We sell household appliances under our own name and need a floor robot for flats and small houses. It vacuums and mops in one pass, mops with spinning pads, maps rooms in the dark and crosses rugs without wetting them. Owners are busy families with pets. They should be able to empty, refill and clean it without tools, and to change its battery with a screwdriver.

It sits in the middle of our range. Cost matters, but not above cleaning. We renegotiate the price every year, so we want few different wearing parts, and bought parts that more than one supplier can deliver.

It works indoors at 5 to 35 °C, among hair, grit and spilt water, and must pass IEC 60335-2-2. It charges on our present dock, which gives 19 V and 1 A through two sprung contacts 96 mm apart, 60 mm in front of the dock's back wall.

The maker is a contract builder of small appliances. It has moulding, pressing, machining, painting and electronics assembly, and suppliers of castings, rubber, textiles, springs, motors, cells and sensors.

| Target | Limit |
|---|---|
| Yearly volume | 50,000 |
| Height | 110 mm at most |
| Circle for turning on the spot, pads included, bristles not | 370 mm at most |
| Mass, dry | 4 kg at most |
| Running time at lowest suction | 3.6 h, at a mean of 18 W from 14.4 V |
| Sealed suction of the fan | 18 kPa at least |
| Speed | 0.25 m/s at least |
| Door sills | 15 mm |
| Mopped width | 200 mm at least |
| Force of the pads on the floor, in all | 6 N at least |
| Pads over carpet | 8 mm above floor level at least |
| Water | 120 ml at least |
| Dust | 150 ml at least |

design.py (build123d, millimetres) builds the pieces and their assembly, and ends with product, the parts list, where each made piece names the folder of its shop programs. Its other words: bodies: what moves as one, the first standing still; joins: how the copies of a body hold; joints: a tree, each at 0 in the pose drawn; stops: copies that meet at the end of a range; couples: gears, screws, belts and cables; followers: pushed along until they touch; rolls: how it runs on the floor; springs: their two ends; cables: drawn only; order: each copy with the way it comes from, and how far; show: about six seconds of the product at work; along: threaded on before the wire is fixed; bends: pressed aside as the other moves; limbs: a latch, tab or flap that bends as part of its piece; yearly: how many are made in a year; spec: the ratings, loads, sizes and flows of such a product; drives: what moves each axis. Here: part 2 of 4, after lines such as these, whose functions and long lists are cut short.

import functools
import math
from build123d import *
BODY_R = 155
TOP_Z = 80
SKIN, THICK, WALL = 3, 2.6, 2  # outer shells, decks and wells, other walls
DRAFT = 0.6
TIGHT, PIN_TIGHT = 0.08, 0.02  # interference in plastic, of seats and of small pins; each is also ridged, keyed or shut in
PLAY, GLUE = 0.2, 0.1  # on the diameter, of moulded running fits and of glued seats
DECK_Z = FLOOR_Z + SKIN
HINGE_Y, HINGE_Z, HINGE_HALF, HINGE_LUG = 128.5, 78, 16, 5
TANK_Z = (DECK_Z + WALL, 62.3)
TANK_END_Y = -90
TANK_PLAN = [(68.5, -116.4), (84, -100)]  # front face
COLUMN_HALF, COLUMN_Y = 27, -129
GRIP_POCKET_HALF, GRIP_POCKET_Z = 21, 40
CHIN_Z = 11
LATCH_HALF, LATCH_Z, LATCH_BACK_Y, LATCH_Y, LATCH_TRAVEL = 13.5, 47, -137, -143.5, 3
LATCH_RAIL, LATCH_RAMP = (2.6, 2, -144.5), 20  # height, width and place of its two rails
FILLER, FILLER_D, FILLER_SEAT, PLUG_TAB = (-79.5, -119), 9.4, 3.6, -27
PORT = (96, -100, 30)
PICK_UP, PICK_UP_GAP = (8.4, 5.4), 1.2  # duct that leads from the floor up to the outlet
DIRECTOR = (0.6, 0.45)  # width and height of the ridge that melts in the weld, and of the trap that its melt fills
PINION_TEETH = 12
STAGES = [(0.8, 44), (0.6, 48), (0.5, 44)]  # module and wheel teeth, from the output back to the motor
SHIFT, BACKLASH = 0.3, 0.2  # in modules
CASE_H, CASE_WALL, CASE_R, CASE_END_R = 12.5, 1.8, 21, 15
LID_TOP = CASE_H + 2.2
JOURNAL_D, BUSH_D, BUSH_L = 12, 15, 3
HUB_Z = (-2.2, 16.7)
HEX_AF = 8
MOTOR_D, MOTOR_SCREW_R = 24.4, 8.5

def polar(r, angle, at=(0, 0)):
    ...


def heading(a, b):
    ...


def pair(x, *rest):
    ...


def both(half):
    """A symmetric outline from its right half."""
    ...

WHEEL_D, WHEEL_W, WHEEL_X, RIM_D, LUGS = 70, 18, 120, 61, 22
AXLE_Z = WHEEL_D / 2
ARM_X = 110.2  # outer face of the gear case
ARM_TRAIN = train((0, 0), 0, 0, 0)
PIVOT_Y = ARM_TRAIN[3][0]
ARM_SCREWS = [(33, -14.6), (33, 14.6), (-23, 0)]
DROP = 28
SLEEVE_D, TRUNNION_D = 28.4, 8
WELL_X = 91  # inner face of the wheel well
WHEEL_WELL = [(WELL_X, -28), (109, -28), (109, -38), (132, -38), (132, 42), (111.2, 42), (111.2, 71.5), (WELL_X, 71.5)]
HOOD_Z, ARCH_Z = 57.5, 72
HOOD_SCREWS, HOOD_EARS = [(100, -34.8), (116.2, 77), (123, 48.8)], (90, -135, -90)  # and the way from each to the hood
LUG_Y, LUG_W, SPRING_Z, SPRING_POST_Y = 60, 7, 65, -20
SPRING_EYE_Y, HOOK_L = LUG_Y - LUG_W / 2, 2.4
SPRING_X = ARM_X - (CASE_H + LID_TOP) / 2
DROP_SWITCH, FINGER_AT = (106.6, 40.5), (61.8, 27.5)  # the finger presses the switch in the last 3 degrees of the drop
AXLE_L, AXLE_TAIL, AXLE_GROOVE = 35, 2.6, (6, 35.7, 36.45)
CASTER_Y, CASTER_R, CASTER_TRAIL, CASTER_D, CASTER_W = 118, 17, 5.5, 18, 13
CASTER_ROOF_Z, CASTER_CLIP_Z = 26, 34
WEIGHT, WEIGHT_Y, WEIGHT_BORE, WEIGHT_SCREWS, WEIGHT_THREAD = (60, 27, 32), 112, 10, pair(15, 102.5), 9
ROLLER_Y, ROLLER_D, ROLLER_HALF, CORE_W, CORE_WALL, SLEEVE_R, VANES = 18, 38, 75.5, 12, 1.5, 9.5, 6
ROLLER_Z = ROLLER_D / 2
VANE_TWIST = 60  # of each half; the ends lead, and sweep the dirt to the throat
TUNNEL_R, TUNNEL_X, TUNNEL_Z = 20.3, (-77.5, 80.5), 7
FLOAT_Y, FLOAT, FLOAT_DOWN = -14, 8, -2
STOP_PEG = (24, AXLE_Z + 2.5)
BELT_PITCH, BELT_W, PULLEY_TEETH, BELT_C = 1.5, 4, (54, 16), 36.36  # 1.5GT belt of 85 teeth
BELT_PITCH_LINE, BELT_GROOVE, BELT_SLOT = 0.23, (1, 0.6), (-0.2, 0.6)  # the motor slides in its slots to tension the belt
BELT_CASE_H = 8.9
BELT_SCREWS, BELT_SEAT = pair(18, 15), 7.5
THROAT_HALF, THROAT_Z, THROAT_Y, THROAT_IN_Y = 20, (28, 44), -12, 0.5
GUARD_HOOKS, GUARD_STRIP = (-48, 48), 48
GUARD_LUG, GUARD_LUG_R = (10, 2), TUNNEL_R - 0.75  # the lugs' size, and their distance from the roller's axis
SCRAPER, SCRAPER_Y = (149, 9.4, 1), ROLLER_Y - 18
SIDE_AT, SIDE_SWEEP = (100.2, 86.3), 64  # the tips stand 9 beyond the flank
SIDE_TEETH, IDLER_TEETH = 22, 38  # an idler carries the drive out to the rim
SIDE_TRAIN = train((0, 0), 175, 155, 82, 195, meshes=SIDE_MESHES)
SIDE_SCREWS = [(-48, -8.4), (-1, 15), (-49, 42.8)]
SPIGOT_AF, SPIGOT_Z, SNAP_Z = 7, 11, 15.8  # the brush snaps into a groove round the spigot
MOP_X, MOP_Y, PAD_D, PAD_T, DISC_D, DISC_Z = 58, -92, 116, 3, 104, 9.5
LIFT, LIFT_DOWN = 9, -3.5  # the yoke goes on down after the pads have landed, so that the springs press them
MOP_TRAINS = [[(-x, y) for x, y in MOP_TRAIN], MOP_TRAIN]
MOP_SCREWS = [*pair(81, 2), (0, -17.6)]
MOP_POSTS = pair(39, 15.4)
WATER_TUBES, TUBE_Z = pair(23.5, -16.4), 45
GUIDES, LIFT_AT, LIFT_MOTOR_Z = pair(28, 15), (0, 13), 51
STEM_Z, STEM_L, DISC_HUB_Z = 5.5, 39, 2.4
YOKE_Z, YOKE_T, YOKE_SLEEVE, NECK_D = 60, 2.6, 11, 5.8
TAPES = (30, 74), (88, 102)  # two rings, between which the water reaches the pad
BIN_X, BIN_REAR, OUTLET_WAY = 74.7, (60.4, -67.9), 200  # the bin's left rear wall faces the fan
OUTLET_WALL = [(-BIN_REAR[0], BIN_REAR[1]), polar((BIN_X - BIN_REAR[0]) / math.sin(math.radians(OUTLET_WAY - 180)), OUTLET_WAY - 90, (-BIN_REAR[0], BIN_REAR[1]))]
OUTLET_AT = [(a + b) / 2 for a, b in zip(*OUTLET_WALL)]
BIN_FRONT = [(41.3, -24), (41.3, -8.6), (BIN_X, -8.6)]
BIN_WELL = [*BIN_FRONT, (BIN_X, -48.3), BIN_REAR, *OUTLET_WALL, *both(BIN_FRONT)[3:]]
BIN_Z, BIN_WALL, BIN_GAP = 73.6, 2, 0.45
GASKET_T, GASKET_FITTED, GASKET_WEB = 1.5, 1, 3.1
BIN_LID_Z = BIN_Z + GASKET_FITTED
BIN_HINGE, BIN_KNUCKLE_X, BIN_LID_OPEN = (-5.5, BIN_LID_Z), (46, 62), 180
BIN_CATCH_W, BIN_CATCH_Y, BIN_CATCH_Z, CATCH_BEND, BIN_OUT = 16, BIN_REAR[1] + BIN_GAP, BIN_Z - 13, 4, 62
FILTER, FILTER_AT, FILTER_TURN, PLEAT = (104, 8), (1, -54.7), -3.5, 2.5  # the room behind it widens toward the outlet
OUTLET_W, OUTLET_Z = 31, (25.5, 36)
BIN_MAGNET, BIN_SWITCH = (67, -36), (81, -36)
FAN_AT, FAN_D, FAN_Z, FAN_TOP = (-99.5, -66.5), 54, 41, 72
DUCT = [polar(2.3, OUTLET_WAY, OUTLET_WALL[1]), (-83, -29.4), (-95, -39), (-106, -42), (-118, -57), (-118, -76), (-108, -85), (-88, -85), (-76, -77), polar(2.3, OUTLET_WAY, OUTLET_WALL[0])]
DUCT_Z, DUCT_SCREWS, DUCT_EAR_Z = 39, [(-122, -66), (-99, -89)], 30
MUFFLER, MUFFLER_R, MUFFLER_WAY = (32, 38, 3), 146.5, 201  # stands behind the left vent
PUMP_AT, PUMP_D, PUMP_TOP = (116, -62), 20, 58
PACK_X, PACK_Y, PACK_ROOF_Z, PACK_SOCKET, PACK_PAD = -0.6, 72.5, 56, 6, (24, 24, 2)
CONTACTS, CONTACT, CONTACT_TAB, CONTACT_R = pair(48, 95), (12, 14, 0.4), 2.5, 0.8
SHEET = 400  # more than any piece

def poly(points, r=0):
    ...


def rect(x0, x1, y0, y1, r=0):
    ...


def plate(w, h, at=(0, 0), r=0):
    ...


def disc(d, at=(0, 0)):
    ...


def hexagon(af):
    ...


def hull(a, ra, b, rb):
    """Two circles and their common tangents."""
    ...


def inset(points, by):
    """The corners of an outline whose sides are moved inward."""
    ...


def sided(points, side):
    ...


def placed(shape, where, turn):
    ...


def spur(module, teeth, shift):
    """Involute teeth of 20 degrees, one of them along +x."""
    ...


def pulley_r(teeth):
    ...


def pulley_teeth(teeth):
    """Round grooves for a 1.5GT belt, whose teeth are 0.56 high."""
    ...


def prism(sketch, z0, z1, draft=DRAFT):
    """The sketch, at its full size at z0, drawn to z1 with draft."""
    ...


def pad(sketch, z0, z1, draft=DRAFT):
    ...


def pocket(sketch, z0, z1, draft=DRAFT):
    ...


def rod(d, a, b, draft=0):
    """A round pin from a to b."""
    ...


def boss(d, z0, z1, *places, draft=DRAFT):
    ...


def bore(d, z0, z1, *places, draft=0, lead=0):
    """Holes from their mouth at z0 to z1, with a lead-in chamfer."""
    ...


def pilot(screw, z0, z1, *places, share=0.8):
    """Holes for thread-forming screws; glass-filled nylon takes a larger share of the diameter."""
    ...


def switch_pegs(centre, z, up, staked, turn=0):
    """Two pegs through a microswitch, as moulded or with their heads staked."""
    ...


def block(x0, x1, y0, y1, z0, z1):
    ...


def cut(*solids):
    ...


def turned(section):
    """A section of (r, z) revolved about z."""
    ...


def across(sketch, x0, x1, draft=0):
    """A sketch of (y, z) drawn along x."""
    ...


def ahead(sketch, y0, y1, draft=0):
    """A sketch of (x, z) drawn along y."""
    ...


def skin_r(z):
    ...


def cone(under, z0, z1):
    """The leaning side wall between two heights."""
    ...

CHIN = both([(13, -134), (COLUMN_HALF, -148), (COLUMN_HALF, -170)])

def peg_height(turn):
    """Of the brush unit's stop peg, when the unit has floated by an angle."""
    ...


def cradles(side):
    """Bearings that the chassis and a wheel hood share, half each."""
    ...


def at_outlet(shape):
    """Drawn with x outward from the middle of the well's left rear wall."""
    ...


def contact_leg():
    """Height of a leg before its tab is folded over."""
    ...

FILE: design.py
def make_charging_contact(folded=True):
    # Its legs pass two slots of the bottom cover and are folded over the bridge between them
    w, length, t = CONTACT
    high = THICK if folded else 2 * contact_leg()
    with BuildPart() as contact:
        with BuildSketch(Plane.XZ):
            with Locations((0, high / 2)):
                RectangleRounded(w + 2 * t, high + 2 * t, CONTACT_R + t)
                RectangleRounded(w, high, CONTACT_R, mode=Mode.SUBTRACT)
            with Locations((0, high)):
                Rectangle(*((w - 2 * CONTACT_TAB, 4 * t) if folded else (2 * w, high)), mode=Mode.SUBTRACT)
        extrude(amount=length / 2, both=True)
    return contact.part


def make_counterweight():
    # Keeps the centre of mass ahead of the axle when the tank is full and the mops are lifted
    w, length, height = WEIGHT
    with BuildPart() as weight:
        pad(plate(w, length, (0, WEIGHT_Y)), 0, height, 0)
        bore(WEIGHT_BORE, 0, height, (0, CASTER_Y))
        bore(3, 0, WEIGHT_THREAD, *WEIGHT_SCREWS)  # M3
        bore(2.5, 0, WEIGHT_THREAD + 3, *WEIGHT_SCREWS)
    return weight.part


def make_battery_pad():
    # Foam that takes up the pack's play in its well
    return foam_pad(PACK_PAD)


# Tank


def tank_plan(end=170):
    return both([*TANK_PLAN, (end, TANK_PLAN[-1][1]), (end, -170)])


def tank_lips():
    """The outer wall runs on to the top cover's flanks."""
    return (disc(2 * skin_r(TANK_Z[0])) - disc(2 * skin_r(TANK_Z[1]) - 4)) & rect(-SHEET, SHEET, TANK_PLAN[-1][1] - 1.5, TANK_END_Y)


def tank_body(under=0, z0=TANK_Z[0], z1=TANK_Z[1]):
    return cone(under, z0, z1) & prism(poly(inset(tank_plan(), under)), z0, z1)


def latch_recess():
    return prism(rect(-LATCH_HALF - 0.5, LATCH_HALF + 0.5, -170, LATCH_BACK_Y + 0.5), TANK_Z[1], LATCH_Z - LATCH_TRAVEL)


def latch_rails(play=0):
    height, width, y = LATCH_RAIL
    return [prism(plate(2 * (height + play), width + 2 * play, (side * (LATCH_HALF + 0.5), y)), TANK_Z[1], LATCH_Z - LATCH_TRAVEL, -DRAFT) for side in (-1, 1)]


def pick_up(grow=0):
    return rect(PORT[0] - PICK_UP[0] / 2 - grow, PORT[0] + PICK_UP[0] / 2 + grow, PORT[1] - WALL - PICK_UP[1] - grow, PORT[1] - WALL + grow)


def filler_recess(grow=0):
    """Holds the plug's flange and tab, with room for a fingernail."""
    return hull(FILLER, 6.5 + grow, polar(15, PLUG_TAB, FILLER), 4 + grow)


def make_tank():
    """Open below; the floor is welded on."""
    low, top = TANK_Z
    seat = LATCH_Z - LATCH_TRAVEL
    with BuildPart() as tank:
        add(tank_body())
        add(prism(tank_lips(), low, top) & cone(0, low, top))
        cut(tank_body(WALL, low - 1, top - WALL))
        # dry column round the finger pocket and the latch
        column = rect(-COLUMN_HALF, COLUMN_HALF, -170, COLUMN_Y) - rect(2.4 - COLUMN_HALF, COLUMN_HALF - 2.4, -171, COLUMN_Y - 2.4)
        add(prism(column, top - 1, low) & cone(1, low, top))
        add(prism(rect(-LATCH_HALF - 2.3, LATCH_HALF + 2.3, -170, LATCH_BACK_Y + 2.3), top - 1, seat - WALL) & cone(1, low, top))
        cut(latch_recess())
        add(latch_rails())
        bore(NECK_D + 0.3, seat, seat - WALL, (0, LATCH_Y))
        pocket(rect(-GRIP_POCKET_HALF, GRIP_POCKET_HALF, -170, -145), low, GRIP_POCKET_Z)
        # filler neck, slotted up to the seat so that the air gets out
        pad(filler_recess(1.3), top - 1, top - 3.4, 0)
        boss(FILLER_D + 4.4, top - 3.4, top - 14, FILLER)
        pocket(filler_recess(), top, top - 1.6, 0)
        bore(FILLER_D, top - 1.6, top - FILLER_SEAT, FILLER, draft=DRAFT)
        bore(FILLER_D + 1.6, top - 14, top - FILLER_SEAT, FILLER, draft=DRAFT)
        pocket(placed(plate(FILLER_D + 6, 2.4), FILLER, PLUG_TAB), top - 14, top - FILLER_SEAT)
        # outlet, in a duct that is open only at the floor
        pad(pick_up(1.8) & rect(-SHEET, SHEET, -SHEET, PORT[1] - 1), top - 1, low + PICK_UP_GAP)
        pocket(pick_up() & rect(-SHEET, SHEET, -SHEET, PORT[1] - WALL - 0.01), low + PICK_UP_GAP, top - WALL)
        cut(rod(6, (PORT[0], PORT[1] + 1, PORT[2]), (PORT[0], PORT[1] - 3, PORT[2])))
    return tank.part


def chin(under=0):
    shell = turned([(0, CHIN_Z + under), (BODY_R - 2.5 - under / 2, CHIN_Z + under), (BODY_R - 0.7 - under, CHIN_Z + 2.5 + under / 2), (skin_r(TANK_Z[0]) - under, DECK_Z), (skin_r(TANK_Z[0]) - under, TANK_Z[0]), (0, TANK_Z[0])])
    return shell & prism(poly(inset(CHIN, under)), TANK_Z[0], CHIN_Z - 1, 2)


def seam(under):
    """The wet room's outline, a given depth under the shell's outside."""
    return (disc(2 * (skin_r(TANK_Z[0]) - under)) & poly(inset(tank_plan(), under))) - rect(2.2 - under - COLUMN_HALF, COLUMN_HALF - 2.2 + under, -SHEET, COLUMN_Y - 2.2 + under)


def make_tank_floor(welded=True):
    low = TANK_Z[0]
    with BuildPart() as floor:
        pad((disc(2 * skin_r(low)) & poly(tank_plan())) + tank_lips(), DECK_Z, low, 0)
        add(chin())
        cut(chin(WALL) - prism(rect(-SHEET, SHEET, -SHEET, SHEET) - rect(-GRIP_POCKET_HALF, GRIP_POCKET_HALF, -171, 0), low + 1, CHIN_Z, -DRAFT))
        # tongue that locates the shell for welding
        room = inset(tank_plan(), WALL + 0.15)
        for side in (-1, 1):
            keep = rect(*sorted((side * (COLUMN_HALF + 1), side * 88)), -SHEET, 0)
            outer = disc(2 * (skin_r(low + 1.5) - WALL - 0.1)) & poly(room)
            inner = disc(2 * (skin_r(low + 1.5) - WALL - 1.3)) & poly(inset(room, 1.2))
            pad((outer - inner) & keep, low, low + 1.5, 0)
        if not welded:
            width, height = DIRECTOR
            for under, end, mode in ((WALL / 2 - width - 0.1, low + height, Mode.ADD), (WALL / 2 + 0.1, low - height, Mode.SUBTRACT)):
                add(prism(seam(under), low, end, 30) - prism(seam(under + width), low, end, -30), mode=mode)
    return floor.part


def latch_body(under=0, z0=LATCH_Z):
    top = TANK_Z[1] - 0.1 - under
    return cone(1.6 + under, z0, top) & prism(rect(under - LATCH_HALF, LATCH_HALF - under, -170, LATCH_BACK_Y - under), z0, top)


def make_tank_latch():
    """Pressed down by its ledge; the hook stands behind the top cover's rear band."""
    top = TANK_Z[1] - 0.1
    catch = -math.sqrt((skin_r(top + LATCH_TRAVEL) - SKIN - 0.35) ** 2 - 7 ** 2)
    foot = catch + 0.8 + LATCH_TRAVEL / math.tan(math.radians(LATCH_RAMP))
    with BuildPart() as latch:
        add(latch_body())
        add(cone(0, LATCH_Z, LATCH_Z + 2) & prism(rect(-LATCH_HALF, LATCH_HALF, -170, -147), LATCH_Z, LATCH_Z + 2))
        cut(latch_body(1.6, LATCH_Z - 1), *latch_rails(PLAY / 2))
        for x in (-6, 0, 6):
            add(across(poly([(catch, top - 0.5), (catch, top + LATCH_TRAVEL), (catch + 0.8, top + LATCH_TRAVEL), (foot, top), (foot, top - 0.5)]), x - 1, x + 1))
        boss(NECK_D + 0.2, top - 1, LATCH_Z - LATCH_TRAVEL - WALL, (0, LATCH_Y))
        pilot(2.9, LATCH_Z - LATCH_TRAVEL - WALL, top - 2, (0, LATCH_Y))
    return latch.part


def make_tank_plug():
    """Has a pull tab, a vent hole and a bead that snaps under its seat."""
    r, under = FILLER_D / 2, -FILLER_SEAT - 0.05
    with BuildPart() as plug:
        pad(hull((0, 0), 6.3, polar(11, PLUG_TAB), 3.6), 0, -1.6, 0)
        add(turned([(r + 0.3, -1.6), (r + 0.25, under), (r + 0.6, under - 0.4), (r - 0.6, under - 2.4), (3, under - 2.4), (3.1, -1.6)]))
        bore(1.3, 0, -1.6)
    return plug.part


STRAINER = (PICK_UP[0], PICK_UP[1], 2)


def make_strainer():
    # Open-cell foam in the foot of the pick-up
    return foam_pad(STRAINER)


# Bin and air path


def bin_plan(under=0):
    return poly(inset(BIN_WELL, BIN_GAP + under), 2 if under < 1 else 1)


def bin_inlet(start=BIN_WELL[0][1]):
    return ahead(plate(2 * THROAT_HALF, THROAT_Z[1] - THROAT_Z[0], (0, sum(THROAT_Z) / 2), 2), start, BIN_WELL[0][1] - 4)


def air_port(x0, x1):
    """The window through the bin's and the duct's walls, between two depths; it is drawn along x."""
    half = OUTLET_W / 2 * abs(math.cos(math.radians(OUTLET_WAY)))
    return across(rect(OUTLET_AT[1] - half, OUTLET_AT[1] + half, *OUTLET_Z, 1), -SHEET, SHEET) & at_outlet(block(x0, x1, -SHEET, SHEET, 0, TOP_Z))


def at_filter(shape):
    return placed(shape, FILTER_AT, FILTER_TURN)


def filter_corner(x, y):
    return polar(y, FILTER_TURN + 90, polar(x, FILTER_TURN, FILTER_AT))


def bin_pins(d, start, end):
    return [rod(d, (side * start, *BIN_HINGE), (side * end, *BIN_HINGE)) for side in (-1, 1)]


PARTITION_KNEE = (-61, OUTLET_WALL[1][1] - 0.5)


def make_dust_bin():
    base = DECK_Z + BIN_WALL
    foot = BIN_GAP + (BIN_Z - DECK_Z) * math.tan(math.radians(DRAFT))
    half, deep, rib = FILTER[0] / 2, FILTER[1] / 2, 2.4
    (y, z), wall = BIN_HINGE, BIN_FRONT[1][1] - BIN_GAP - 0.5
    with BuildPart() as tub:
        pad(bin_plan(), BIN_Z, DECK_Z)
        # ledge for the lid's catch, between two cheeks
        pad(plate(BIN_CATCH_W + 4, 1.9, (0, BIN_CATCH_Y)), BIN_Z, BIN_CATCH_Z)
        for side in (-1, 1):
            pad(plate(1.6, 1.3, (side * (BIN_CATCH_W / 2 + 1.05), BIN_CATCH_Y)), BIN_CATCH_Z, BIN_CATCH_Z - 3)
        # hinge lugs, on whose horns the open lid lies
        lug = disc(2 * WALL, BIN_HINGE) + poly([(wall, BIN_Z), (y - WALL - 0.1, BIN_Z), (y - WALL, z), (y + WALL, z), (y + WALL + 0.1, z - WALL), (y + 5.3, z - WALL), (y + 5.3, z - WALL - 1.8), (wall, BIN_Z - 8)])
        for side in (-1, 1):
            plan = rect(*sorted((side * (BIN_KNUCKLE_X[1] + 0.3), side * (BIN_KNUCKLE_X[1] + HINGE_LUG))), -20, 20)
            add(across(lug, -SHEET, SHEET) & (prism(plan, BIN_Z, DECK_Z) + prism(plan, BIN_Z, TOP_Z)))
        cut(*bin_pins(2 - PIN_TIGHT, 0, BIN_X))
        pocket(bin_plan(BIN_WALL), BIN_Z, base)
        # seat of the filter, which suction presses on the rear lips and the sill; a partition parts the outlet from the dirt
        left = rect(-half - rib, -half, -deep - rib, deep + rib) + rect(-half, 3 - half, -deep - rib, -deep)
        right = rect(half, half + rib, -20, deep + rib) + rect(half - 3, half, -20, -deep)
        ribs = [prism(at_filter(end), base, BIN_Z) for end in (left, right)]
        ribs += [prism(at_filter(plate(3 + rib, rib, (side * (half - 1.5 + rib / 2), deep + rib / 2))), base, BIN_Z - 6) for side in (-1, 1)]
        ribs.append(prism(at_filter(rect(-half, half, -deep - 1.4, -deep)), base, base + 2.5))
        start = filter_corner(-half - rib / 2 - 0.2, deep + rib / 2 - 0.2)
        partition = hull(start, rib / 2, PARTITION_KNEE, rib / 2) + rect(-BIN_X, PARTITION_KNEE[0], PARTITION_KNEE[1] - rib / 2, PARTITION_KNEE[1] + rib / 2)
        ribs.append(prism(partition, base, BIN_Z))
        add([part & prism(bin_plan(0.7), BIN_Z, DECK_Z) for part in ribs])
        pad(disc(8.6, BIN_MAGNET) - disc(6 + GLUE, BIN_MAGNET), base, base + 3, 0)
        cut(bin_inlet(), air_port(1, -3.4))
        # lead-ins that push the duct seal and the bellows aside
        lead_in = poly([(0.5 - foot, DECK_Z), (-1.4 - foot, DECK_Z), (0.5 - foot, DECK_Z + 1.9)])
        cut(at_outlet(ahead(lead_in, -30, 30)), across(lead_in.moved(Location((BIN_FRONT[0][1], 0, 0))), -30, 30))
    return tub.part


def bin_mouth(under=0):
    """The opening in the lid's gasket, which also covers the filter and the clean room behind it."""
    rim = inset(BIN_WELL, BIN_GAP + GASKET_WEB)
    half, deep = FILTER[0] / 2, FILTER[1] / 2
    right = [filter_corner(half + 4, deep + 3.2), filter_corner(half - 1, deep + 3.2), filter_corner(half - 4, deep + 0.8)]
    left = [filter_corner(5 - half, deep + 0.8), *[(x, PARTITION_KNEE[1] + 2.4) for x in (PARTITION_KNEE[0] + 1.6, rim[7][0])]]
    return inset([*rim[:4], *right, *left, *rim[7:]], under)


def barb_window():
    return prism(rect(-BIN_CATCH_W / 2, BIN_CATCH_W / 2, BIN_CATCH_Y - 1, BIN_CATCH_Y + 0.3), BIN_CATCH_Z, BIN_LID_Z + WALL, -DRAFT)


def make_bin_lid():
    """Hinged at the front; a fingertip under the tab at the rear draws the catch off its ledge and lifts the lid."""
    top, tab = BIN_LID_Z + WALL, BIN_CATCH_Z - 2.6
    catch = [(1, BIN_LID_Z), (1, BIN_CATCH_Z), (0.2, BIN_CATCH_Z), (0.2, BIN_CATCH_Z - 0.4), (1.3, tab), (4.2, tab), (4.2, tab + 1.4), (2.6, tab + 2.6), (2.45, BIN_LID_Z)]
    with BuildPart() as lid:
        pad(bin_plan(), BIN_LID_Z, top, 0)
        pad(poly(bin_mouth(0.3), 1) - poly(bin_mouth(1.7), 1), BIN_LID_Z, BIN_LID_Z - 4.5)
        pad(plate(BIN_CATCH_W + 5.4, 2 * catch[-1][0], (0, BIN_CATCH_Y)), BIN_LID_Z, top, 0)
        add(across(poly([(BIN_CATCH_Y - out, z) for out, z in catch]), -SHEET, SHEET) & prism(plate(BIN_CATCH_W, SHEET), BIN_LID_Z, tab))
        cut(barb_window())
        add(bin_pins(2 * WALL, *BIN_KNUCKLE_X))
        for side in (-1, 1):
            add(block(*[side * x for x in BIN_KNUCKLE_X], BIN_FRONT[1][1] - 1, BIN_HINGE[0], BIN_LID_Z, top))
        cut(*bin_pins(2 + PLAY, BIN_KNUCKLE_X[1] - 6, BIN_X))
        for at in pair(16, -37):  # finger wells
            pad(plate(21, 18, at, 6.5), BIN_LID_Z, BIN_LID_Z - 9, 2)
            pocket(plate(18, 15, at, 5), top, BIN_LID_Z - 7.5, 2)
    return lid.part


def gasket(outer, inner):
    """Closed-cell foam, drawn at its free thickness."""
    with BuildPart() as foam:
        pad(poly(outer, 2) - poly(inner, 1), 0, GASKET_T, 0)
    return foam.part


def make_bin_gasket():
    return gasket(inset(BIN_WELL, BIN_GAP), bin_mouth())


def make_duct_gasket():
    return gasket(DUCT, inset(DUCT, GASKET_WEB))


FLAP, FLAP_ROOT = (2 * THROAT_HALF + 6, 26, 1), 7  # glued above its root, it swings in with the air


def make_bin_flap():
    with BuildPart() as flap:
        with BuildSketch():
            RectangleRounded(FLAP[0], FLAP[1], 2)
        extrude(amount=FLAP[2])
    return flap.part


DUCT_FOOT_Z, SEAL_X = DECK_Z + GASKET_FITTED, 0.8


def duct_body():
    return prism(poly(DUCT, 2), DUCT_FOOT_Z, DUCT_Z)


def duct_room():
    return prism(poly(inset(DUCT, 1.6), 1), DUCT_FOOT_Z, DUCT_Z - WALL)


def duct_ear(ear):
    return hull(ear, 2.8, ((ear[0] + FAN_AT[0]) / 2, (ear[1] + FAN_AT[1]) / 2), 4)


def make_fan_duct():
    """The chassis floor closes it below, through a gasket."""
    with BuildPart() as duct:
        add(duct_body())
        for ear in DUCT_SCREWS:
            pad(duct_ear(ear), DUCT_EAR_Z, DUCT_EAR_Z + WALL, 0)
        pad(at_outlet(rect(SEAL_X - 0.1, 3.3, -SEAL[0] / 2, SEAL[0] / 2)), DUCT_FOOT_Z, DUCT_Z)  # seat of the seal
        cut(duct_room(), air_port(-1, 5))
        bore(27, DUCT_Z, DUCT_Z - WALL, FAN_AT)
        bore(2.5, DUCT_EAR_Z, DUCT_EAR_Z + WALL, *DUCT_SCREWS)
    return duct.part


SEAL = (OUTLET_W + 2 * GASKET_WEB, OUTLET_Z[1] - OUTLET_Z[0] + 2 * GASKET_WEB, 2.5, GASKET_WEB)  # width, height, free thickness, web
CUSHION = (22, 12, 4)


def make_duct_seal():
    """Foam frame between the duct and the bin."""
    w, h, thickness, web = SEAL
    with BuildPart() as seal:
        with BuildSketch():
            RectangleRounded(w, h, 1)
            RectangleRounded(w - 2 * web, h - 2 * web, 1, mode=Mode.SUBTRACT)
        extrude(amount=thickness)
    return seal.part


def make_fan_seat():
    with BuildPart() as seat:
        add(turned([(11.2, 0), (18, 0), (18, DUCT_Z - FAN_Z), (13.52, DUCT_Z - FAN_Z), (13.52, -4.2), (13, -5), (11.2, -5)]))
    return seat.part


def make_fan_cushion():
    with BuildPart() as cushion:
        with BuildSketch():
            Circle(CUSHION[0] / 2)
            Circle(CUSHION[1] / 2, mode=Mode.SUBTRACT)
        extrude(amount=CUSHION[2])
    return cushion.part


def foam_pad(sizes):
    with BuildPart() as foam:
        with BuildSketch():
            RectangleRounded(sizes[0], sizes[1], 1)
        extrude(amount=sizes[2])
    return foam.part


def make_muffler():
    """Open-cell foam, on which the exhaust spreads out before it leaves by the vents."""
    return foam_pad(MUFFLER)


def make_pump_cradle():
    with BuildPart() as cradle:
        r = PUMP_D / 2
        add(turned([(5, 0), (r + 2.02, 0), (r + 2.08, 8), (r + 2.08, 14), (r + 0.3, 14), (r - 0.25, 13.4), (r - 0.25, WALL), (5, WALL)]))
    return cradle.part


# Gears and gear cases, with z from the case's outer floor toward the motor

GEAR_PIN_D, GEAR_PIN_L = 2, 14
PINION_Z, PINION_W, PINION_BORE = 6.7, 4.5, 2


def make_pinion():
    with BuildPart() as pinion:
        pad(spur(STAGES[2][0], PINION_TEETH, SHIFT), 0, PINION_W, 0)
        bore(PINION_BORE, 0, PINION_W)
    return pinion.part


def make_first_gear():
    with BuildPart() as gear:
        pad(spur(STAGES[1][0], PINION_TEETH, SHIFT), WALL + 0.2, 7.2, 0)
        pad(spur(*STAGES[2], -SHIFT), 7.2, 10, 0)
        boss(5, 10, CASE_H - 0.2, draft=1)
        pocket(disc(17.6) - disc(6), 10, 9, 3)
        bore(GEAR_PIN_D + 0.15, CASE_H - 0.2, WALL, lead=0.3)
    return gear.part


def make_second_gear():
    with BuildPart() as gear:
        pad(spur(*STAGES[1], -SHIFT), 2.6, 6.2, 0)
        pad(spur(STAGES[0][0], PINION_TEETH, SHIFT), 6.2, CASE_H - 0.2, 0)
        boss(5.4, 2.6, WALL + 0.2, draft=0)
        pocket(disc(23.6) - disc(6), 2.6, 4.2, 3)
        bore(GEAR_PIN_D + 0.15, CASE_H - 0.2, WALL, lead=0.3)
    return gear.part


def output_hub():
    """Runs in the two bushes."""
    boss(14, 6.8, WALL + 0.2)
    boss(14, 11.8, CASE_H - 0.2, draft=0)
    boss(JOURNAL_D - PLAY, *HUB_Z, draft=0)


def output_wheel():
    pad(spur(*STAGES[0], -SHIFT), 6.8, 11.8, 0)
    pocket(disc(28.6) - disc(14), 11.8, 9, 3)
    output_hub()


def make_output_gear():
    """The mop's stem slides in it."""
    with BuildPart() as gear:
        output_wheel()
        bore(9.7, HUB_Z[0], 6.8, draft=DRAFT)
        bore(9.7, HUB_Z[1], 11.8, draft=DRAFT)
        pocket(hexagon(HEX_AF + PLAY), 6.8, 11.8, 0)
    return gear.part


GEAR_SEAT = (2.2, 12.2)


def make_wheel_gear():
    """The axle is pressed through its whole hub, so that the wheel can't tilt in it."""
    with BuildPart() as gear:
        output_wheel()
        pocket(hexagon(HEX_AF - TIGHT), *GEAR_SEAT, 0)
        for start, end in zip(GEAR_SEAT, HUB_Z):
            pocket(hexagon(HEX_AF - TIGHT), start, end, -DRAFT)
        pocket(hexagon(HEX_AF + 0.4), HUB_Z[1], HUB_Z[1] - 0.6, 25)
    return gear.part


def make_idler_gear():
    with BuildPart() as gear:
        pad(spur(STAGES[0][0], IDLER_TEETH, -SHIFT), 6.8, 11.8, 0)
        pocket(disc(24) - disc(6), 11.8, 9, 3)
        boss(5.4, 6.8, WALL + 0.2)
        boss(5.4, 11.8, CASE_H - 0.2, draft=0)
        bore(GEAR_PIN_D + 0.15, CASE_H - 0.2, WALL, lead=0.3)
    return gear.part


def make_side_gear():
    with BuildPart() as gear:
        pad(spur(STAGES[0][0], SIDE_TEETH, SHIFT), 11.8, 6.8)
        output_hub()
        bore(8.6, HUB_Z[1], HUB_Z[0] + 2, draft=DRAFT)
        pad(hexagon(SPIGOT_AF), HUB_Z[0], SPIGOT_Z - DECK_Z)
        pocket(hexagon(SPIGOT_AF + 2) - hexagon(SPIGOT_AF - 0.8), SNAP_Z - 0.5 - DECK_Z, SNAP_Z + 0.55 - DECK_Z, 0)
        bore(2.6, SPIGOT_Z - DECK_Z, HUB_Z[0], draft=DRAFT)
    return gear.part


def arm_plan(under=0):
    return hull(ARM_TRAIN[0], CASE_R - under, ARM_TRAIN[3], CASE_END_R - under)


def mop_plan(under=0):
    return hull((-MOP_X, 0), CASE_R - under, (MOP_X, 0), CASE_R - under)


def side_plan(under=0):
    output, idler, second, first, motor = SIDE_TRAIN
    return hull(output, 12.3 - under, idler, 12.4 - under) + hull(idler, 18.3 - under, second, 17.3 - under) + hull(second, 15 - under, first, 14 - under) + hull(first, 13.9 - under, motor, 13.5 - under)


def motor_screws(centres):
    return [polar(MOTOR_SCREW_R, heading(*centres[-2:]) + side, centres[-1]) for side in (-90, 90)]


def gear_tray(plan, trains):
    pad(plan(), CASE_H, 0)
    pocket(plan(CASE_WALL), CASE_H, WALL)
    outputs = [centres[0] for centres in trains]
    boss(BUSH_D + 3.6, 0, -2, *outputs)
    bore(BUSH_D - TIGHT, WALL, WALL - BUSH_L, *outputs, lead=0.3)
    bore(JOURNAL_D + 0.8, 0, -2, *outputs)
    bore(GEAR_PIN_D - PIN_TIGHT, WALL, 0, *[at for centres in trains for at in centres[1:-1]], lead=0.3)


def gear_lid(plan, trains, screws):
    pad(plan(), CASE_H, LID_TOP, 0)
    boss(5.2, CASE_H, LID_TOP, *screws, draft=0)
    outputs = [centres[0] for centres in trains]
    boss(BUSH_D + 3.6, LID_TOP, CASE_H + BUSH_L + 1, *outputs)
    bore(BUSH_D - TIGHT, CASE_H, CASE_H + BUSH_L, *outputs, lead=0.3)
    bore(JOURNAL_D + 0.8, CASE_H, HUB_Z[1], *outputs)
    bore(GEAR_PIN_D + 0.1, CASE_H, GEAR_PIN_L + 0.1, *[at for centres in trains for at in centres[1:-1]], lead=0.3)
    bore(6.3, LID_TOP, CASE_H, *[centres[-1] for centres in trains], lead=0.3)
    bore(2.8, CASE_H, LID_TOP, *[at for centres in trains for at in motor_screws(centres)])
    bore(2.5, CASE_H, LID_TOP, *screws)


def make_arm_case():
    with BuildPart() as case:
        boss(5.2, CASE_H, 0, ARM_SCREWS[2])
        gear_tray(arm_plan, [ARM_TRAIN])
        boss(4.4, 0, -0.6, *ARM_TRAIN[1:3], draft=0)  # closes the pins' holes
        boss(4.8, WALL, CASE_H, *ARM_SCREWS[:2])
        pilot(2.2, CASE_H, WALL, *ARM_SCREWS, share=0.86)
        boss(TRUNNION_D + 4, 0, -0.8, ARM_TRAIN[3], draft=0)
        boss(TRUNNION_D, -0.8, -3.8, ARM_TRAIN[3], draft=0)
        bore(4.4, -3.8, 0, ARM_TRAIN[3], draft=1)
    return case.part


def arm_lid(up):
    """Motor plate with the pivot sleeve and the spring lug, which stands toward y = up."""
    collar = ARM_X - WELL_X - 0.3
    with BuildPart() as lid:
        lug = rect(LUG_Y - LUG_W / 2, LUG_Y + LUG_W / 2, *sorted((up * 10, up * (SPRING_Z - AXLE_Z + 4))), 1.5)
        eye = (SPRING_EYE_Y - 0.1, up * (SPRING_Z - AXLE_Z))
        pad(lug + plate(2 * HOOK_L, 3.6, eye, 1.2) - disc(1.5, eye), CASE_H, LID_TOP, 0)
        boss(3, CASE_H, CASE_H - 6, (FINGER_AT[0], up * FINGER_AT[1]))
        boss(2 * CASE_END_R - 0.2, LID_TOP, collar, ARM_TRAIN[3])
        boss(SLEEVE_D, collar, collar + 2.3, ARM_TRAIN[3], draft=0)
        bore(MOTOR_D + 0.6, collar + 2.3, LID_TOP, ARM_TRAIN[3], draft=1)
        gear_lid(arm_plan, [ARM_TRAIN], ARM_SCREWS)
    return lid.part


def make_left_arm_lid():
    return arm_lid(1)


def make_right_arm_lid():
    return arm_lid(-1)


def make_mop_case():
    with BuildPart() as case:
        boss(5.2, CASE_H, 0, *MOP_SCREWS[:2])
        gear_tray(mop_plan, MOP_TRAINS)
        boss(4.8, WALL, CASE_H, MOP_SCREWS[2])
        pilot(2.2, CASE_H, WALL, *MOP_SCREWS, share=0.86)
        bore(6.3, 0, WALL, *MOP_POSTS)
        bore(4.9, 0, WALL, *WATER_TUBES)
    return case.part


LIFT_MOTOR = (12, 10, 24)
LIFT_LEAD = (0, 3)
GUIDE_Z, GUIDE_L = CASE_H + 4, 30
TOWER_TOP = LIFT_MOTOR_Z + 1.6


def lift_tower(grow=0):
    return plate(LIFT_MOTOR[0] + 0.8 + 2 * grow, LIFT_MOTOR[1] + 0.8 + 2 * grow, LIFT_AT)


def make_mop_lid():
    seat, roof = LIFT_MOTOR_Z - DECK_Z, TOWER_TOP - DECK_Z
    with BuildPart() as lid:
        gear_lid(mop_plan, MOP_TRAINS, MOP_SCREWS)
        pad(lift_tower(1.4), LID_TOP, roof)
        pocket(lift_tower(), CASE_H, seat)
        bore(4.2, seat, roof, LIFT_AT)
        bore(1.8, seat, roof, *pair(4.5, LIFT_AT[1]))
        top = YOKE_Z - YOKE_SLEEVE + LIFT_DOWN - 0.5 - DECK_Z
        boss(6.6, LID_TOP, top, *GUIDES)
        bore(3 - PIN_TIGHT, top, GUIDE_Z, *GUIDES, lead=0.3)
        bore(3.2, CASE_H, LID_TOP, *MOP_POSTS, LIFT_LEAD)
        bore(4.7, CASE_H, LID_TOP, *WATER_TUBES)
    return lid.part


def make_side_case():
    with BuildPart() as case:
        boss(7, CASE_H - WALL, CASE_H, *SIDE_SCREWS, draft=0)
        gear_tray(side_plan, [SIDE_TRAIN])
        bore(2.5, CASE_H - WALL, CASE_H, *SIDE_SCREWS)
    return case.part


def make_side_lid():
    with BuildPart() as lid:
        boss(7, CASE_H, LID_TOP, *SIDE_SCREWS, draft=0)
        gear_lid(side_plan, [SIDE_TRAIN], SIDE_SCREWS)
    return lid.part


SHAFT_HEAD = (12, 1.5)


def hex_shaft(length):
    with BuildPart() as shaft:
        pad(hexagon(HEX_AF), 0, length, 0)
        add(turned([(0, 0), (5, 0), (5, length - 1.6), (3.7, length), (0, length)]), mode=Mode.INTERSECT)
        boss(SHAFT_HEAD[0], 0, -SHAFT_HEAD[1], draft=0)
        chamfer(shaft.edges().group_by(Axis.Z)[0], 0.4)
    return shaft.part


def make_axle():
    d, start, end = AXLE_GROOVE
    tip = AXLE_L + AXLE_TAIL
    with BuildPart() as axle:
        add(hex_shaft(AXLE_L))
        add(turned([(0, AXLE_L), (3.7, AXLE_L), (3.7, tip - 0.3), (3.4, tip), (0, tip)]))
        pocket(disc(9) - disc(d), start, end, 0)  # for a DIN 6799 clip
    return axle.part


def make_mop_stem():
    return hex_shaft(STEM_L)


# Wheels and caster


AXLE_SEAT = (6, 12)


def make_wheel():
    """z runs outward from the wheel's inner face."""
    web = WHEEL_W - 2.5
    hub = ARM_X - HUB_Z[0] + 0.2 - (WHEEL_X - WHEEL_W / 2)
    with BuildPart() as wheel:
        boss(RIM_D, WHEEL_W, 0)
        bore(RIM_D - 4.4, 0, web, draft=DRAFT)
        pad(disc(24) - disc(19.8), web, 0, 1)  # hair labyrinth
        boss(13, web, hub)
        add([prism(rect(11, RIM_D / 2 - 1.5, -0.7, 0.7), web, 5).rotate(Axis.Z, 60 * k) for k in range(6)])
        pocket(hexagon(HEX_AF + 0.25), hub, AXLE_SEAT[0], 1)
        pocket(hexagon(HEX_AF - TIGHT), *AXLE_SEAT, 0)
        pocket(hexagon(HEX_AF + 0.3), WHEEL_W, AXLE_SEAT[1], 1)
    return wheel.part


def make_tyre():
    with BuildPart() as tyre:
        r = WHEEL_D / 2
        add(turned([(0, 0), (r - 0.8, 0), (r - 0.1, 0.8), (r, WHEEL_W / 2), (r - 0.1, WHEEL_W - 0.8), (r - 0.8, WHEEL_W), (0, WHEEL_W)]))
        bore(RIM_D, WHEEL_W, 0, draft=DRAFT)
        groove = poly([(WHEEL_D / 2 - 2.2, -1.5), (WHEEL_D / 2 + 1, -2.2), (WHEEL_D / 2 + 1, 2.2), (WHEEL_D / 2 - 2.2, 1.5)])
        cut(*[prism(groove, WHEEL_W * (k % 2), WHEEL_W / 2).rotate(Axis.Z, (k + 0.5) * 180 / LUGS) for k in range(2 * LUGS)])
    return tyre.part


def hood_body(side, under=0):
    """Roof over the arm and arch over the wheel; under = WALL is the room inside."""
    grow = WALL - under
    (x0, rear), (x1, front) = WHEEL_WELL[2], WHEEL_WELL[4]
    half, rise = (front - rear) / 2, ARCH_Z - AXLE_Z
    r = (half ** 2 + rise ** 2) / (2 * rise)
    arch = across(disc(2 * (r + grow), ((front + rear) / 2, ARCH_Z - r)), -SHEET, SHEET) & prism(rect(*sorted((side * (x0 - grow), side * (x1 + grow))), -60, 60), AXLE_Z, TOP_Z)
    roof = prism(rect(*sorted((side * (WELL_X - grow), side * (WHEEL_WELL[5][0] + grow))), WHEEL_WELL[0][1] - grow, WHEEL_WELL[6][1] + grow), AXLE_Z, HOOD_Z + grow)
    return roof + arch

def hook_window(side):
    """Lets the mould's core through the roof to the spring hook's underside."""
    return prism(plate(2.6, HOOK_L + 0.4, (side * SPRING_X, SPRING_POST_Y + HOOK_L / 2 + 0.2)), HOOD_Z, SPRING_Z - 1.9, 0)


SADDLE_X, SADDLE_Y, SADDLE_Z = (76.6, 92.6), (0, 6), 62.8


def hood(side, staked):
    top = HOOD_Z + WALL
    drop = math.radians(DROP)
    slot_end = PIVOT_Y + (SPRING_EYE_Y - PIVOT_Y - (top - AXLE_Z) * math.sin(drop)) / math.cos(drop)
    with BuildPart() as cover:
        add(hood_body(side))
        for screw_at, ear in zip(HOOD_SCREWS, HOOD_EARS):
            ends = sided([screw_at, polar(9, ear, screw_at)], side)
            pad(hull(ends[0], 3.4, ends[1], 3.4), AXLE_Z, AXLE_Z + WALL, 0)
        cut(hood_body(side, WALL))
        bore(3.2, AXLE_Z, AXLE_Z + WALL, *sided(HOOD_SCREWS, side))
        cut(*cradles(side))
        pocket(plate(6, 8, (side * (WELL_X - 1), STOP_PEG[0])), AXLE_Z, peg_height(FLOAT) + 2.5)
        pad(plate(10, 2, (side * 103, 0)), HOOD_Z, AXLE_Z + CASE_R, 0)  # upper stop of the arm
        cut(block(side * (SPRING_X - 1.7), side * (SPRING_X + 1.7), slot_end, LUG_Y + LUG_W / 2 + 0.6, HOOD_Z, top))
        cut(block(side * SPRING_X, side * (SPRING_X + 7.8), FINGER_AT[0] - 2.2, LUG_Y + LUG_W / 2 + 0.6, HOOD_Z, top))  # passes the lug's finger
        # hook for the spring, pegs for the drop switch
        pad(plate(7, 3, (side * SPRING_X, SPRING_POST_Y - 1.5)), top, SPRING_Z + 1.9)
        pad(plate(2, 2 * HOOK_L, (side * SPRING_X, SPRING_POST_Y)), SPRING_Z - 1.9, SPRING_Z + 1.9, 0)
        pocket(plate(8, 1.3, (side * SPRING_X, SPRING_POST_Y + 0.1)), SPRING_Z + 1.9, SPRING_Z - 0.5, 0)
        cut(hook_window(side))
        switch_pegs((side * DROP_SWITCH[0], DROP_SWITCH[1]), top, 1, staked)
        if side > 0:  # saddle that carries the rear harness over the brush unit
            (x0, x1), z = SADDLE_X, SADDLE_Z
            add(ahead(poly([(x1, top), (x1, z + 5.7), (x1 - 1.6, z + 5.7), (x1 - 1.6, z + 2), (x0 + 1.6, z + 2), (x0 + 1.6, z + 5.7), (x0, z + 5.7), (x0, z + 0.2), (x1 - 3.2, z), (x1 - 3.2, top)]), *SADDLE_Y))
    return cover.part


def make_left_hood(staked=True):
    return hood(-1, staked)


def make_right_hood(staked=True):
    return hood(1, staked)


FORK_Z = (16.5, 21, CASTER_ROOF_Z)
CASTER_PIN_D, CASTER_PIN_L = 2.5, 18


def make_caster_fork():
    skirt, under, top = FORK_Z
    with BuildPart() as fork:
        boss(2 * CASTER_R, skirt, under + 2.4)
        bore(2 * CASTER_R - 3, skirt, under, draft=DRAFT)
        boss(8.4, under + 2.4, top, draft=0)
        for side in (-1, 1):
            axle = (-CASTER_TRAIL, CASTER_D / 2)
            cheek = (hull(axle, 4.6, (-3, under + 4), 8) + hull(axle, 4.6, (8, under + 0.4), 6)) & rect(-20, 20, 0, under + 1)  # its front edge is a ramp for sills
            add(across(cheek, -20, 20) & prism(plate(2.4, 40, (side * (CASTER_W / 2 + 1.4), 0)), under + 1, 0))
        bore(4 - TIGHT, under, top, lead=0.3)
        cut(rod(CASTER_PIN_D - PIN_TIGHT, (-12, -CASTER_TRAIL, CASTER_D / 2), (12, -CASTER_TRAIL, CASTER_D / 2)))
    return fork.part


def make_caster_roller():
    r, half = CASTER_D / 2, CASTER_W / 2
    with BuildPart() as roller:
        with BuildSketch(Plane.XZ):
            with BuildLine():
                ThreePointArc((r - 1.6, -half), (r, 0), (r - 1.6, half))
                Polyline((r - 1.6, half), ((CASTER_PIN_D + PLAY) / 2, half), ((CASTER_PIN_D + PLAY) / 2, -half), (r - 1.6, -half))
            make_face()
        revolve(axis=Axis.Z)
        for side in (-1, 1):
            pocket(disc(11.6) - disc(6), side * half, side * 1, 2)
    return roller.part


CASTER_RING = (4.9, 2.5, 1.2)  # wider than the chassis's bore, through which a pull by hand squeezes it
CASTER_STEM_L = CASTER_CLIP_Z + 2.8 - FORK_Z[1]
RING_GROOVE_Z = CASTER_CLIP_Z + 0.15 - FORK_Z[1]


def make_caster_stem():
    with BuildPart() as stem:
        add(turned([(0, -1.5), (3.1, -1.5), (3.5, -1.1), (3.5, 0), (2, 0), (2, RING_GROOVE_Z), (CASTER_RING[1] / 2, RING_GROOVE_Z), (CASTER_RING[1] / 2, RING_GROOVE_Z + 1.5), (1.8, RING_GROOVE_Z + 1.5),
                    (1.8, CASTER_STEM_L - 0.3), (1.5, CASTER_STEM_L), (0, CASTER_STEM_L)]))
    return stem.part


# Main brush, whose idle end plate has x forward and y up from the roller's axis

FLOAT_AT = (FLOAT_Y - ROLLER_Y, AXLE_Z - ROLLER_Z)
PEG_AT = (STOP_PEG[0] - ROLLER_Y, STOP_PEG[1] - ROLLER_Z)
LIP = 1.2  # catch for the guard's hooks


def tunnel_section(r, low):
    flare = (ROLLER_Z - low) * math.tan(math.radians(2))
    return (disc(2 * r) & rect(-r, r, 0, r)) + poly([(-r - flare, low - ROLLER_Z), (r + flare, low - ROLLER_Z), (r, 0), (-r, 0)])


def tunnel(r, low, grow=0):
    return across(tunnel_section(r, low).moved(Location((ROLLER_Y, ROLLER_Z, 0))), TUNNEL_X[0] - grow, TUNNEL_X[1] + grow)


def throat(grow, rear):
    low, top = THROAT_Z[0] - grow, THROAT_Z[1] + grow
    side = poly([(rear, low), (rear, top), (4, top), (ROLLER_Y + 4, ROLLER_Z + TUNNEL_R + grow - 1.5), (ROLLER_Y + 4, low - 0.6)])
    return across(side, -SHEET, SHEET) & prism(plate(2 * (THROAT_HALF + grow), 200), low - 1, TOP_Z)


def throat_bore(start=THROAT_Y):
    return ahead(plate(2 * THROAT_HALF - 1, THROAT_Z[1] - THROAT_Z[0] - 0.3, (0, sum(THROAT_Z) / 2)), THROAT_IN_Y, start, -DRAFT)


def make_brush_tunnel():
    edge = TUNNEL_R + WALL + 0.4
    with BuildPart() as housing:
        add(tunnel(TUNNEL_R + WALL, TUNNEL_Z))
        add(block(*TUNNEL_X, ROLLER_Y - edge - LIP, ROLLER_Y + edge + LIP, TUNNEL_Z, TUNNEL_Z + WALL))
        add(throat(WALL, THROAT_Y))
        cut(tunnel(TUNNEL_R, TUNNEL_Z - 1, 1))
        cut(throat(0, THROAT_IN_Y), throat_bore())
    return housing.part


def belt_case(under=0):
    return hull((0, 0), 15.2 - under, (0, BELT_C), 12.4 - under)


def make_drive_plate():
    """z runs outward from the tunnel's end; x is rearward."""
    with BuildPart() as end:
        pad(tunnel_section(TUNNEL_R + WALL, TUNNEL_Z) + belt_case(), 0, WALL, 0)
        pad(hull(BELT_SCREWS[0], 3, BELT_SCREWS[1], 3), 0, WALL, 0)
        pad(belt_case() - belt_case(1.5), WALL, BELT_CASE_H, 1)
        boss(5, WALL, BELT_SEAT, *BELT_SCREWS, draft=1.5)
        pilot(2.2, BELT_SEAT, WALL, *BELT_SCREWS)
        pad((disc(2 * TUNNEL_R - 0.2) - disc(2 * TUNNEL_R - 2.6)) & rect(-30, 30, 0, 30), 0, -1.2, 0)  # locates the tunnel
        boss(BUSH_D + 3.6, 0, -1, draft=0)
        bore(BUSH_D - TIGHT, WALL, -1, lead=0.3)
        for x, d in ((0, 10.1), (-8, 2.8), (8, 2.8)):
            pocket(hull((x, BELT_C + BELT_SLOT[0]), d / 2, (x, BELT_C + BELT_SLOT[1]), d / 2), 0, WALL, 0)
    return end.part


def float_studs(hand, z0, z1):
    """Trunnion and stop peg, out to the wheel well's wall."""
    pivot, peg = [(hand * x, y) for x, y in (FLOAT_AT, PEG_AT)]
    boss(8.4, z0, z1, pivot, draft=1.5)
    boss(6, z1, z1 + 2.4, pivot, draft=0)
    boss(6, z0, z1, peg, draft=1.5)
    boss(5, z1, z1 + 2.4, peg, draft=0)
    bore(3, z1 + 2.4, z0, pivot, draft=DRAFT)
    bore(2.2, z1 + 2.4, z0, peg)


BEARING, BEARING_Z = (3, 7, 3), 5.4  # 683


def make_belt_cover():
    top = BELT_CASE_H + 1.6
    with BuildPart() as cover:
        pad(belt_case() + hull((8, 15), 7, (-FLOAT_AT[0], FLOAT_AT[1]), 4.5), BELT_CASE_H, top, 0)
        pad(hull(BELT_SCREWS[0], 3.6, BELT_SCREWS[1], 3.6), BELT_CASE_H, top, 0)
        boss(7, BELT_CASE_H, BELT_SEAT, *BELT_SCREWS, draft=0)
        bore(4.6, top, BELT_SEAT + 1.6, *BELT_SCREWS)
        float_studs(-1, top, WELL_X - WALL - 0.3 + TUNNEL_X[0])
        bore(2.5, top, BELT_SEAT, *BELT_SCREWS)
        # stub for the pulley's ball bearing, with a shoulder for its inner ring
        boss(4.2, BELT_CASE_H, BEARING_Z + BEARING[2], draft=0)
        boss(BEARING[0], BEARING_Z + BEARING[2], BEARING_Z + 0.6, draft=0)
        boss(BEARING[0], BEARING_Z + 0.6, BEARING_Z + 0.2, draft=40)
    return cover.part


CAP_W, CAP_END = 10, WALL


def make_idle_plate():
    """z runs outward from the tunnel's end; x is forward."""
    with BuildPart() as end:
        pad(tunnel_section(TUNNEL_R + WALL, TUNNEL_Z) + hull((-12, 10), 7, FLOAT_AT, 4.5), 0, WALL, 0)
        pad((disc(2 * TUNNEL_R - 0.2) - disc(2 * TUNNEL_R - 2.6)) & rect(-30, 30, 0, 30), 0, -1.2, 0)  # locates the tunnel
        float_studs(1, WALL, WELL_X - WALL - 0.3 - TUNNEL_X[1])
        pocket(rect(-CAP_W / 2 - 0.1, CAP_W / 2 + 0.1, -30, CAP_W / 2), 0, WALL, 0)
    return end.part


SQUARE, SQUARE_END = 6, 6


def make_brush_pulley():
    with BuildPart() as pulley:
        pad(pulley_teeth(PULLEY_TEETH[0]), 3.2, BELT_CASE_H - 0.5, 0)
        boss(2 * pulley_r(PULLEY_TEETH[0]) + 1, 3.2, WALL + 0.2, draft=0)
        boss(JOURNAL_D - PLAY, WALL + 0.2, -1, draft=0)
        pocket(disc(19.6) - disc(10.4), BELT_CASE_H - 0.5, 4.2, 2)
        bore(BEARING[1] - PIN_TIGHT, BELT_CASE_H - 0.5, BEARING_Z, lead=0.3)
        bore(5.6, BEARING_Z, BEARING_Z - 0.3)
        pocket(plate(SQUARE + 0.3, SQUARE + 0.3), -1, SQUARE_END - 1.8)
    return pulley.part


def d_shaft(less=0):
    """The brush motor's shaft: 2.3 across, 2 over its flat."""
    return disc(2.3 - less) & rect(-2, 2, -2, 0.85 - less / 2)


def make_motor_pulley():
    with BuildPart() as pulley:
        pad(pulley_teeth(PULLEY_TEETH[1]), 0, 5, 0)
        boss(2 * pulley_r(PULLEY_TEETH[1]) + 1.6, 5, 5.9, draft=0)
        pocket(d_shaft(PIN_TIGHT), 0, 5.9, 0)
    return pulley.part


CORE_Z, CORE_BORE = (-ROLLER_HALF, ROLLER_HALF - 2), CORE_W - 2 * CORE_WALL


def make_roller():
    """Silicone vanes on a sleeve, in chevrons."""
    length = ROLLER_HALF - 1
    vane = poly([(SLEEVE_R - 1, -1.1), (ROLLER_D / 2 - 0.02, -0.6), (ROLLER_D / 2 - 0.02, 0.6), (SLEEVE_R - 1, 1.1)]).face()
    half = Solid.extrude_linear_with_rotation(vane, (0, 0, 0), (0, 0, length), -VANE_TWIST)
    chevron = (half + half.mirror(Plane.XY)).moved(Location((0, 0, length - ROLLER_HALF)))
    with BuildPart() as roller:
        boss(2 * SLEEVE_R, *CORE_Z, draft=0)
        add([chevron.rotate(Axis.Z, 360 * k / VANES) for k in range(VANES)])
        pocket(plate(CORE_W, CORE_W), *CORE_Z, 0)
    return roller.part


def make_roller_core():
    """Square tube, which keys the silicone and the plugs and bears the heat of curing."""
    with BuildPart() as core:
        with BuildSketch(Plane.XY.offset(CORE_Z[0])):
            Rectangle(CORE_W, CORE_W)
            Rectangle(CORE_BORE, CORE_BORE, mode=Mode.SUBTRACT)
        extrude(amount=CORE_Z[1] - CORE_Z[0])
    return core.part


def roller_plug(flange):
    boss(2 * SLEEVE_R - 1, 0, flange, draft=0)
    pad(plate(CORE_BORE - GLUE, CORE_BORE - GLUE, r=0.6), 0, -8)
    bore(CORE_BORE - 3.4, -8, -1, draft=1)


def make_drive_plug():
    with BuildPart() as plug:
        roller_plug(0.8)
        pad(plate(SQUARE, SQUARE), 0.8, SQUARE_END)
        bore(2.6, -1, SQUARE_END - 1.3, draft=DRAFT)
    return plug.part


def make_idle_plug():
    with BuildPart() as plug:
        roller_plug(1.2)
        boss(4, 1.2, 8.4, draft=0)
    return plug.part


def make_roller_cap():
    """Keyed bearing of the idle end; z runs outward from the tunnel's end."""
    with BuildPart() as cap:
        pad(plate(CAP_W, CAP_W, r=1), -1, CAP_END)
        boss(8, -1, -5.6)
        bore(4.2, -5.6, 0, lead=0.3)
        bore(5, CAP_END, 0, draft=1)
    return cap.part


GUARD_Z = TUNNEL_Z - WALL


def guard_hooks():
    """x, side, and y of the lip's edge."""
    return [(x, side, ROLLER_Y + side * (TUNNEL_R + WALL + 0.4 + LIP)) for x in GUARD_HOOKS for side in (-1, 1)]


def make_brush_guard():
    """Each hook stands on a springy strip; two fingertips draw the rear ones back by their rings."""
    reach = TUNNEL_R + WALL + 0.4 + LIP + 1.5
    catch, end = TUNNEL_Z + WALL + 0.1, TUNNEL_X[1] + WALL + 0.15
    rear = ROLLER_Y - reach - 0.55
    with BuildPart() as guard:
        pad(rect(TUNNEL_X[0] + 0.2, end + 1.8, rear, ROLLER_Y + reach, 2), GUARD_Z, TUNNEL_Z, 0)
        for x in GUARD_HOOKS:
            pad(plate(18, 15, (x, rear - 6.5), 5) - plate(14, 10.5, (x, rear - 6.75), 3), GUARD_Z, TUNNEL_Z, 0)
        pocket(rect(-ROLLER_HALF - 0.3, ROLLER_HALF - 1, SCRAPER_Y, ROLLER_Y + 15.5), GUARD_Z, TUNNEL_Z, 0)
        pad(rect(-ROLLER_HALF - 0.3, ROLLER_HALF - 1, SCRAPER_Y - 1.6, SCRAPER_Y), TUNNEL_Z, SCRAPER[1] + 0.1, 0)  # carries the scraper
        cut(across(poly([(ROLLER_Y + reach - 0.7, GUARD_Z), (ROLLER_Y + reach, GUARD_Z), (ROLLER_Y + reach, GUARD_Z + 0.7)]), -SHEET, SHEET))
        # tongues under and behind the roller cap; the one behind it and two ribs straddle the idle plate, and key the guard endwise
        pad(rect(end, end + 1.8, ROLLER_Y - CAP_W, ROLLER_Y + CAP_W), TUNNEL_Z, ROLLER_Z + 1)
        pad(rect(TUNNEL_X[1] + 0.1, end + 1, ROLLER_Y - CAP_W / 2 + 0.1, ROLLER_Y + CAP_W / 2 - 0.1), TUNNEL_Z, ROLLER_Z - CAP_W / 2)
        for side in (-1, 1):
            pad(plate(2, 10, (TUNNEL_X[1] - 1.15, ROLLER_Y + side * (CAP_W + 2))), TUNNEL_Z, TUNNEL_Z + 4, 2)
        for x, side, y in guard_hooks():
            hook = [(y + side * 0.18, TUNNEL_Z), (y + side * 0.1, catch), (y - side * 0.5, catch), (y - side * 0.5, catch + 0.3), (y + side * 0.4, catch + 2), (y + side * 1.1, catch + 2), (y + side * 1.2, TUNNEL_Z)]
            add(across(poly(hook), x - 5, x + 5))
            pocket(rect(x - GUARD_STRIP / 2, x + GUARD_STRIP / 2, *sorted((y + side * 0.25, y - side * 1.4))), GUARD_Z, TUNNEL_Z, 2)
            # a tapered lug faces each hook from inside the tunnel's wall, and keys the guard fore and aft
            pad(plate(*GUARD_LUG, (x, ROLLER_Y + side * GUARD_LUG_R)), TUNNEL_Z, TUNNEL_Z + WALL, 10)
    return guard.part


def make_scraper():
    """Closes the gap to the floor behind the roller."""
    with BuildPart() as scraper:
        with BuildSketch():
            RectangleRounded(SCRAPER[0], SCRAPER[1], 1)
        extrude(amount=SCRAPER[2])
    return scraper.part


BELLOWS_L = 16.6  # free length; the bin shortens it by 0.8


def make_bellows():
    """z runs from the tunnel's throat to the bin."""
    w, h = 2 * (THROAT_HALF + WALL), THROAT_Z[1] - THROAT_Z[0] + 2 * WALL
    folds = [(0, -0.3, 1.2), (4, -0.3, 1.2), (7, 1.8, 1.2), (10, -0.5, 1.2), (BELLOWS_L, 1, 0.82)]  # length, bulge and wall; it ends in a thin lip
    with BuildPart() as bellows:
        for outside, mode in ((1, Mode.ADD), (0, Mode.SUBTRACT)):
            loft([plate(w + 2 * (out + outside * wall), h + 2 * (out + outside * wall)).moved(Location((0, 0, z))) for z, out, wall in folds], ruled=True, mode=mode)
    return bellows.part


# Side brush

TUFT_ROOT, TUFT_BEND, TUFT_Z = 20, 48, (6.4, 1)
TUFT_LINE = [(TUFT_ROOT, TUFT_Z[0]), (28, TUFT_Z[0]), (TUFT_BEND, TUFT_Z[1]), (SIDE_SWEEP, TUFT_Z[1])]


def make_tuft():
    side = poly([(r, z + up * (0.8 if z > TUFT_Z[1] else z)) for up in (-1, 1) for r, z in TUFT_LINE[::-up]])
    with BuildPart() as tuft:
        add(ahead(side, -6, 6))
        add(prism(poly([(TUFT_ROOT, -1.5), (28, -1.5), (SIDE_SWEEP, -4.5), (SIDE_SWEEP, 4.5), (28, 1.5), (TUFT_ROOT, 1.5)]), 0, 10, 0), mode=Mode.INTERSECT)
    return tuft.part


def make_side_brush():
    low, top = TUFT_Z[0] - 2, TUFT_Z[0] + 2
    with BuildPart() as hub:
        for end in (low, top + 0.6):
            boss(20, TUFT_Z[0], end, draft=8)
        boss(12.6, top + 0.6, SPIGOT_Z + 6, draft=1)
        add([prism(poly([(6, -4), (27, -2.8), (27, 2.8), (6, 4)]), TUFT_Z[0], end, 2).rotate(Axis.Z, 120 * k) for k in range(3) for end in (low, top)])
        cut(*[make_tuft().rotate(Axis.Z, 120 * k) for k in range(3)])
        pocket(hexagon(SPIGOT_AF + PLAY), SPIGOT_Z + 6, SPIGOT_Z)
        bore(7, low, SPIGOT_Z - 2.5, draft=1)
        # two sprung fingers, whose beads snap into the spigot's groove
        for side in (-1, 1):
            pocket(rect(-3, 3, side, side * 7) - rect(-1.9, 1.9, 0, side * 4.8), SPIGOT_Z + 6, SPIGOT_Z)
            bead = [(3.8, SNAP_Z - 0.75), (3.25, SNAP_Z - 0.2), (3.25, SNAP_Z + 0.2), (3.8, SNAP_Z + 0.75)]
            add(across(poly(sided(bead, side)), -1.7, 1.7))
    return hub.part


# Mops

PAD_BORE = TAPES[0][0]
PAD_SIZES = (PAD_D - 2, PAD_D - 0.4)  # pile and backing
TAPE_T = 0.5
DISC_UNDER = 2 * PAD_T + 2 * TAPE_T


def make_mop_disc():
    tube_r = math.dist(WATER_TUBES[1], (MOP_X, 0))
    with BuildPart() as mop:
        add(turned([(0, DISC_Z), (DISC_D / 2 - 2.5, DISC_Z), (DISC_D / 2, DISC_UNDER + 1), (DISC_D / 2, DISC_UNDER), (0, DISC_UNDER)]))
        # boss that centres the pad, and holes that let the water through to it
        pad(disc(PAD_BORE - 0.6) - disc(PAD_BORE - 4), DISC_UNDER, DISC_HUB_Z, 2)
        boss(SHAFT_HEAD[0] + 3.6, DISC_UNDER, DISC_HUB_Z)
        cut(make_mop_stem().moved(Location((0, 0, STEM_Z))))
        bore(SHAFT_HEAD[0] - 0.8, DISC_HUB_Z, STEM_Z - SHAFT_HEAD[1])
        pocket(disc(2 * tube_r + 8) - disc(2 * tube_r - 8), DISC_Z, DISC_Z - 1.2, 8)
        bore(4, DISC_UNDER, DISC_Z, *[polar(tube_r + 2.3, 72 * k + 90) for k in range(5)])
    return mop.part
